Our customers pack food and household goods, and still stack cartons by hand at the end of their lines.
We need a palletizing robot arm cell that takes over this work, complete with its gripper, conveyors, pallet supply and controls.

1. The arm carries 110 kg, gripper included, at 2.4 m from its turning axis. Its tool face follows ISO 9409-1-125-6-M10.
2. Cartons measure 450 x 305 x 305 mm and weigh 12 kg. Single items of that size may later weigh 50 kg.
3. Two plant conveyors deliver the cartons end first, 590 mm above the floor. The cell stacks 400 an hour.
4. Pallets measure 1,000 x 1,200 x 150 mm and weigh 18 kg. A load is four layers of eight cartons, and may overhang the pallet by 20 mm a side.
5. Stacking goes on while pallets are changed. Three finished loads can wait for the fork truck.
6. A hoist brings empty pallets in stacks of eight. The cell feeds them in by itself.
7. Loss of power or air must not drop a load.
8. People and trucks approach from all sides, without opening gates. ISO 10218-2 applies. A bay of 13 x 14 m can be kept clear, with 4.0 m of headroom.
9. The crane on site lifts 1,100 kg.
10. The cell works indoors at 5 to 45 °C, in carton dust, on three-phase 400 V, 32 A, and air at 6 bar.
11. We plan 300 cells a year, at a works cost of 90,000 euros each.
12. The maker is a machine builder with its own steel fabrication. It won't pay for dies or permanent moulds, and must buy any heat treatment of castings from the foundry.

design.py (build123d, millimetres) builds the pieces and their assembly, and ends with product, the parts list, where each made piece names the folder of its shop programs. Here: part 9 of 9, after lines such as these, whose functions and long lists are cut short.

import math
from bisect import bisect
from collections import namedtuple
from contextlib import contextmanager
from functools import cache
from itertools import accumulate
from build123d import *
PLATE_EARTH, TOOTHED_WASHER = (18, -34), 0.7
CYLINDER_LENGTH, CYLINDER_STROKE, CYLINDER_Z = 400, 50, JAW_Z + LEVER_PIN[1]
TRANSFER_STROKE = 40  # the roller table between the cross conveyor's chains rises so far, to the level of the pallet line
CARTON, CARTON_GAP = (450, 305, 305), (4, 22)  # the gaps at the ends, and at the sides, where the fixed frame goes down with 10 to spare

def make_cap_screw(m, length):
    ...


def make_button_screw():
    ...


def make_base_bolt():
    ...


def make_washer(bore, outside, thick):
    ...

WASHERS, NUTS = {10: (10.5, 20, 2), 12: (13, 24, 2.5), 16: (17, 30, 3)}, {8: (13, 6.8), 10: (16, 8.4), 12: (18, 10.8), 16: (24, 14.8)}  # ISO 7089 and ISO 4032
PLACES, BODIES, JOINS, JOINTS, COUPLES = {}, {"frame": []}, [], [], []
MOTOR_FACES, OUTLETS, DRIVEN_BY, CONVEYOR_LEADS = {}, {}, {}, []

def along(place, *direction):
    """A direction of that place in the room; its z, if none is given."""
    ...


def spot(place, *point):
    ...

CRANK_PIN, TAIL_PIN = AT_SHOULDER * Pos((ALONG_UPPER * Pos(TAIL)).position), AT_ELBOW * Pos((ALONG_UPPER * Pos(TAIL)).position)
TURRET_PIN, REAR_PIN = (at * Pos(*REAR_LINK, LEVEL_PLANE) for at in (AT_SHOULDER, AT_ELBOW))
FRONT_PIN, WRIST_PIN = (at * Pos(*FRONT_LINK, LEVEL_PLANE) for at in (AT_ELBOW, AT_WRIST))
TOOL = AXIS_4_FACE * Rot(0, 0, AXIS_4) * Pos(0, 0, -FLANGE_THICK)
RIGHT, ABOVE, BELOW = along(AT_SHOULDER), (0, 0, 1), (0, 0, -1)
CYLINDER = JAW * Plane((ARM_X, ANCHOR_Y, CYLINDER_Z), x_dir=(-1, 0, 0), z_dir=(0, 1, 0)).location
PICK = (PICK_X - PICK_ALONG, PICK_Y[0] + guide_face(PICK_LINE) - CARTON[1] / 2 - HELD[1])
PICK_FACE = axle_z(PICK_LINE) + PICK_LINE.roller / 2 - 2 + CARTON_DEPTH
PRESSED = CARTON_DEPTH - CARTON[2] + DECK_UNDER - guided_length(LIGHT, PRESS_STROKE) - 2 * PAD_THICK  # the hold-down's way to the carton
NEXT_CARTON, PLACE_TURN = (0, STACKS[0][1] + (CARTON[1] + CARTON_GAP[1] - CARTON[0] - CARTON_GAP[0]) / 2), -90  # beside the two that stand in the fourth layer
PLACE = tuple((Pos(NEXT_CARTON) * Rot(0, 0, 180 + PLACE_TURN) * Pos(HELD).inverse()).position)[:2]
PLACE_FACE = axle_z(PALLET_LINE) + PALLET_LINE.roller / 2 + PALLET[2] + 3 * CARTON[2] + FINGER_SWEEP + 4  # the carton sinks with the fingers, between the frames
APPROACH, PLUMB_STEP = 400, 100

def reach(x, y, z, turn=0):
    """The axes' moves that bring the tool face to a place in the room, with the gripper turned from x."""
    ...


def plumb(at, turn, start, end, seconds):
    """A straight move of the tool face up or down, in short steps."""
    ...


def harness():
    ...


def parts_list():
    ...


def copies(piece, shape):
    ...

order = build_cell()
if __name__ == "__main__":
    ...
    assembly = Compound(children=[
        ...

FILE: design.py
        *copies("Toothed washer", make_washer(6.4, 11, TOOTHED_WASHER)),  # Toothed washer
        *copies("Button screw", make_button_screw()),  # Button screw
        *copies("Base bolt", make_base_bolt()),  # Base bolt
        *copies("Washer M10", make_washer(*WASHERS[10])),  # Washer M10
        *copies("Washer M12", make_washer(*WASHERS[12])),  # Washer M12
        *copies("Washer M16", make_washer(*WASHERS[16])),  # Washer M16
        *copies("Washer M24", make_washer(25, 44, 4)),  # Washer M24
        *copies("Screw M3x5", make_cap_screw(3, 5)),  # Screw M3x5
        *copies("Screw M4x8", make_cap_screw(4, 8)),  # Screw M4x8
        *copies("Screw M4x12", make_cap_screw(4, 12)),  # Screw M4x12
        *copies("Screw M5x25", make_cap_screw(5, 25)),  # Screw M5x25
        *copies("Screw M5x40", make_cap_screw(5, 40)),  # Screw M5x40
        *copies("Screw M6x12", make_cap_screw(6, 12)),  # Screw M6x12
        *copies("Screw M6x16", make_cap_screw(6, 16)),  # Screw M6x16
        *copies("Screw M6x20", make_cap_screw(6, 20)),  # Screw M6x20
        *copies("Screw M6x25", make_cap_screw(6, 25)),  # Screw M6x25
        *copies("Screw M8x20", make_cap_screw(8, 20)),  # Screw M8x20
        *copies("Screw M8x25", make_cap_screw(8, 25)),  # Screw M8x25
        *copies("Screw M8x30", make_cap_screw(8, 30)),  # Screw M8x30
        *copies("Screw M8x35", make_cap_screw(8, 35)),  # Screw M8x35
        *copies("Screw M10x16", make_cap_screw(10, 16)),  # Screw M10x16
        *copies("Screw M10x30", make_cap_screw(10, 30)),  # Screw M10x30
        *copies("Screw M10x35", make_cap_screw(10, 35)),  # Screw M10x35
        *copies("Screw M10x40", make_cap_screw(10, 40)),  # Screw M10x40
        *copies("Screw M10x50", make_cap_screw(10, 50)),  # Screw M10x50
        *copies("Screw M12x25", make_cap_screw(12, 25)),  # Screw M12x25
        *copies("Screw M12x35", make_cap_screw(12, 35)),  # Screw M12x35
        *copies("Screw M12x50", make_cap_screw(12, 50)),  # Screw M12x50
        *copies("Screw M12x55", make_cap_screw(12, 55)),  # Screw M12x55
        *copies("Screw M12x75", make_cap_screw(12, 75)),  # Screw M12x75
        *copies("Screw M16x20", make_cap_screw(16, 20)),  # Screw M16x20
        *copies("Screw M16x65", make_cap_screw(16, 65)),  # Screw M16x65
        *copies("Screw M16x140", make_cap_screw(16, 140)),  # Screw M16x140
    ])

    product = {
        "name": "Four-axis palletizing robot cell, 110 kg at 2.4 m",
        "yearly": 300,
        "pieces": parts_list(),
        "bodies": BODIES,
        "joins": JOINS,
        "joints": JOINTS,
        "loops": [
            *({"between": pair, "at": spot(pin), "axis": RIGHT} for pair, pin in (
                (["drive rod", "upper arm"], TAIL_PIN), (["lower rod", "elbow plate"], REAR_PIN), (["upper rod", "wrist"], WRIST_PIN))),
            {"between": ["piston", "jaw"], "at": spot(CYLINDER, 0, 0, CYLINDER_LENGTH), "axis": along(CYLINDER, 1, 0, 0)},
        ],
        "couples": COUPLES,
        "drives": [  # the motor's torque x the ratio x 0.8
            {"joint": "axis 1", "by": DRIVEN_BY[1], "rated": 2400, "peak": 5000, "speed": 145, "brake": True},
            {"joint": "axis 2", "by": DRIVEN_BY[2], "rated": 3150, "peak": 7000, "speed": 110, "brake": True},
            {"joint": "axis 3", "by": DRIVEN_BY[3], "rated": 3150, "peak": 5000, "speed": 120, "brake": True},
            {"joint": "axis 4", "by": DRIVEN_BY[4], "rated": 170, "peak": 640, "speed": 400, "brake": True},
            {"joint": "jaw", "by": DRIVEN_BY["jaw"], "rated": 2100, "peak": 3016, "speed": 170},
            {"joint": "hold-down", "by": DRIVEN_BY["hold-down"], "rated": 340, "peak": 483, "speed": 300},
            *({"joint": name, "by": DRIVEN_BY[name], "rated": 110, "peak": 160, "speed": 500} for name in ("pusher 1", "pusher 2")),
            {"joint": "lift", "by": DRIVEN_BY["lift"], "rated": 2100, "peak": 3016, "speed": 150},
            *({"joint": name, "by": DRIVEN_BY[name], "rated": 700, "peak": 1005, "speed": 150} for name in ("fork 1", "fork 2")),
            {"joint": "transfer", "by": DRIVEN_BY["transfer"], "rated": 2100, "peak": 3016, "speed": 100},  # one cylinder's; the second works beside it
        ],
        "tools": [{"on": "Tool flange-1", "at": spot(TOOL), "payload_kg": 110}],
        # Supply rails. 400 V three-phase, 32 A: the tall cabinet's mains inlet, terminals and main switch, and from there 4 x 4 mm2 to the robot's controller.
        # The stop buttons on that cabinet's door, on the reset pillar (in series with the door's) and on the pendant open two channels in each cabinet: the contactors cut the starters and the drive unit, and the brakes drop. From the controller:
        #   400 V three-phase from the drive unit, 11 A rated and 30 A peak (axis 4: 4 A, 12 A): power inlet, 4 x 4 mm2 screened (axis 4: 1.5 mm2), motors 1 to 4
        #   24 V 4 A through the brake contactor (RUN): power inlet, brake board, 2 x 0.75 mm2, brakes 1 to 4, 0.9 A each; a 33 V clamp on each coil lets it bite in 0.03 s
        #   24 V 4 A from ahead of that contactor: power inlet, brake board, one guarded release button for each axis
        #   24 V 0.5 A and RS-485 from the axis computer: first signal inlet, measuring board, 3 screened pairs, resolvers 1 to 4; 7.2 V battery for the turn counters
        # From the tall cabinet, whose 24 V 10 A supply also feeds its programmable controller, touch panel, buttons and fan:
        #   24 V 2 A and I/O: second signal inlet, 12 x 0.5 mm2, junction box, two valves (3 W a coil), the cylinders' reed switches, and the pressure switch, which stops the robot
        #   400 V three-phase, 1 A, from one starter each: a hybrid cable to the isolator's inlet and switch, 4 x 1 mm2, each of the eight gearmotors and its brake; 0.4 A to the motor roller
        #   24 V 2 A and I/O: in the same cables to the isolators' sensor ports, 3 x 0; a cable each to the dispenser's three valves and the signal pillar; the lift valve's base feeds the check valve's pilot valve
        #   24 V 0.7 A and two safe channels: 8 x 0.25 mm2 to each of the five scanners, and by the terminals to the safety controller; 12 x 0.25 mm2 to the reset pillar's stop (two channels), reset and start buttons and lamp
        # Anyone in a scanner's field opens both stop channels in both cabinets, as a stop button does, and cuts the 24 V of the conveyors' and the dispenser's valves.
        # They stay open until all fields are clear and the reset pillar's reset button is pressed; its start button then starts the cell. With the mode switch locked in manual, only the arm moves, at 250 mm/s, on the pendant's enabling switch.
        # Air at 6 bar from the plant: air inlet, 12 mm hose, junction box, valves; the other valves' own inlets; 6 mm tubes to both ends of each cylinder. Without air the check valves and the end lock keep the load.
        # Each rail has its fuse or breaker in its cabinet. The power inlet's earth pin is wired to a bare seat in the base, the connector plate to a second one, and each motor's cable carries an earth core.
        "cables": harness(),
        "order": order,

        "show": [
            {"move": {**reach(*PICK, PICK_FACE + APPROACH, -180), "jaw": CYLINDER_STROKE, "pick conveyor 1": 360, "pusher 1": CARTON[1], "cross conveyor": 720}, "seconds": 1.2},
            *plumb(PICK, -180, PICK_FACE + APPROACH, PICK_FACE, 0.5),
            {"move": {"jaw": 0, "hold-down": PRESSED, "pusher 1": 0, "transfer": TRANSFER_STROKE}, "seconds": 0.5},
            *plumb(PICK, -180, PICK_FACE, PICK_FACE + APPROACH, 0.4),
            {"move": {**reach(*PICK, PLACE_FACE + APPROACH, -180), "transfer roller 4": 360}, "seconds": 0.7},
            {"move": reach(*PLACE, PLACE_FACE + APPROACH, PLACE_TURN), "seconds": 1},
            *plumb(PLACE, PLACE_TURN, PLACE_FACE + APPROACH, PLACE_FACE, 0.5),
            {"move": {"jaw": CYLINDER_STROKE, "hold-down": 0}, "seconds": 0.4},
            *plumb(PLACE, PLACE_TURN, PLACE_FACE, PLACE_FACE + APPROACH, 0.4),
            {"move": {"axis 1": 0, "axis 2": 0, "axis 3": 0, "axis 4": 0, "jaw": 0, "transfer": 0, "pallet conveyor 1": 480, "pallet conveyor 2": -480}, "seconds": 1.3},
        ],
        # The stand and the magazine lie within the arm's reach: the controller's work zones keep it off them. The scanners guard the arm's whole reach, whatever those zones are.
        "stands": False,
        # The table's and the scanners' feet and the cabinets' runners are anchored. The levelling feet only stand on the floor under their weight, and are listed with them
        "mounted": [f"{foot}-{k + 1}" for foot in ("Table foot", "Levelling foot", "Cabinet runner", "Scanner foot") for k in range(len(PLACES[foot]))],
        # The power is the arm's, the eight gearmotors', the motor roller's, the controls' and the guarding's.
        "spec": {"grams": 1000 * (925 + 50 + 770 + 1450 + 400 + 450 + 250), "volts": 400, "watts": 4000 + 8 * 370 + 120 + 320 + 90, "mates": [["Tool flange-1", "PCD 125"]]},
    }
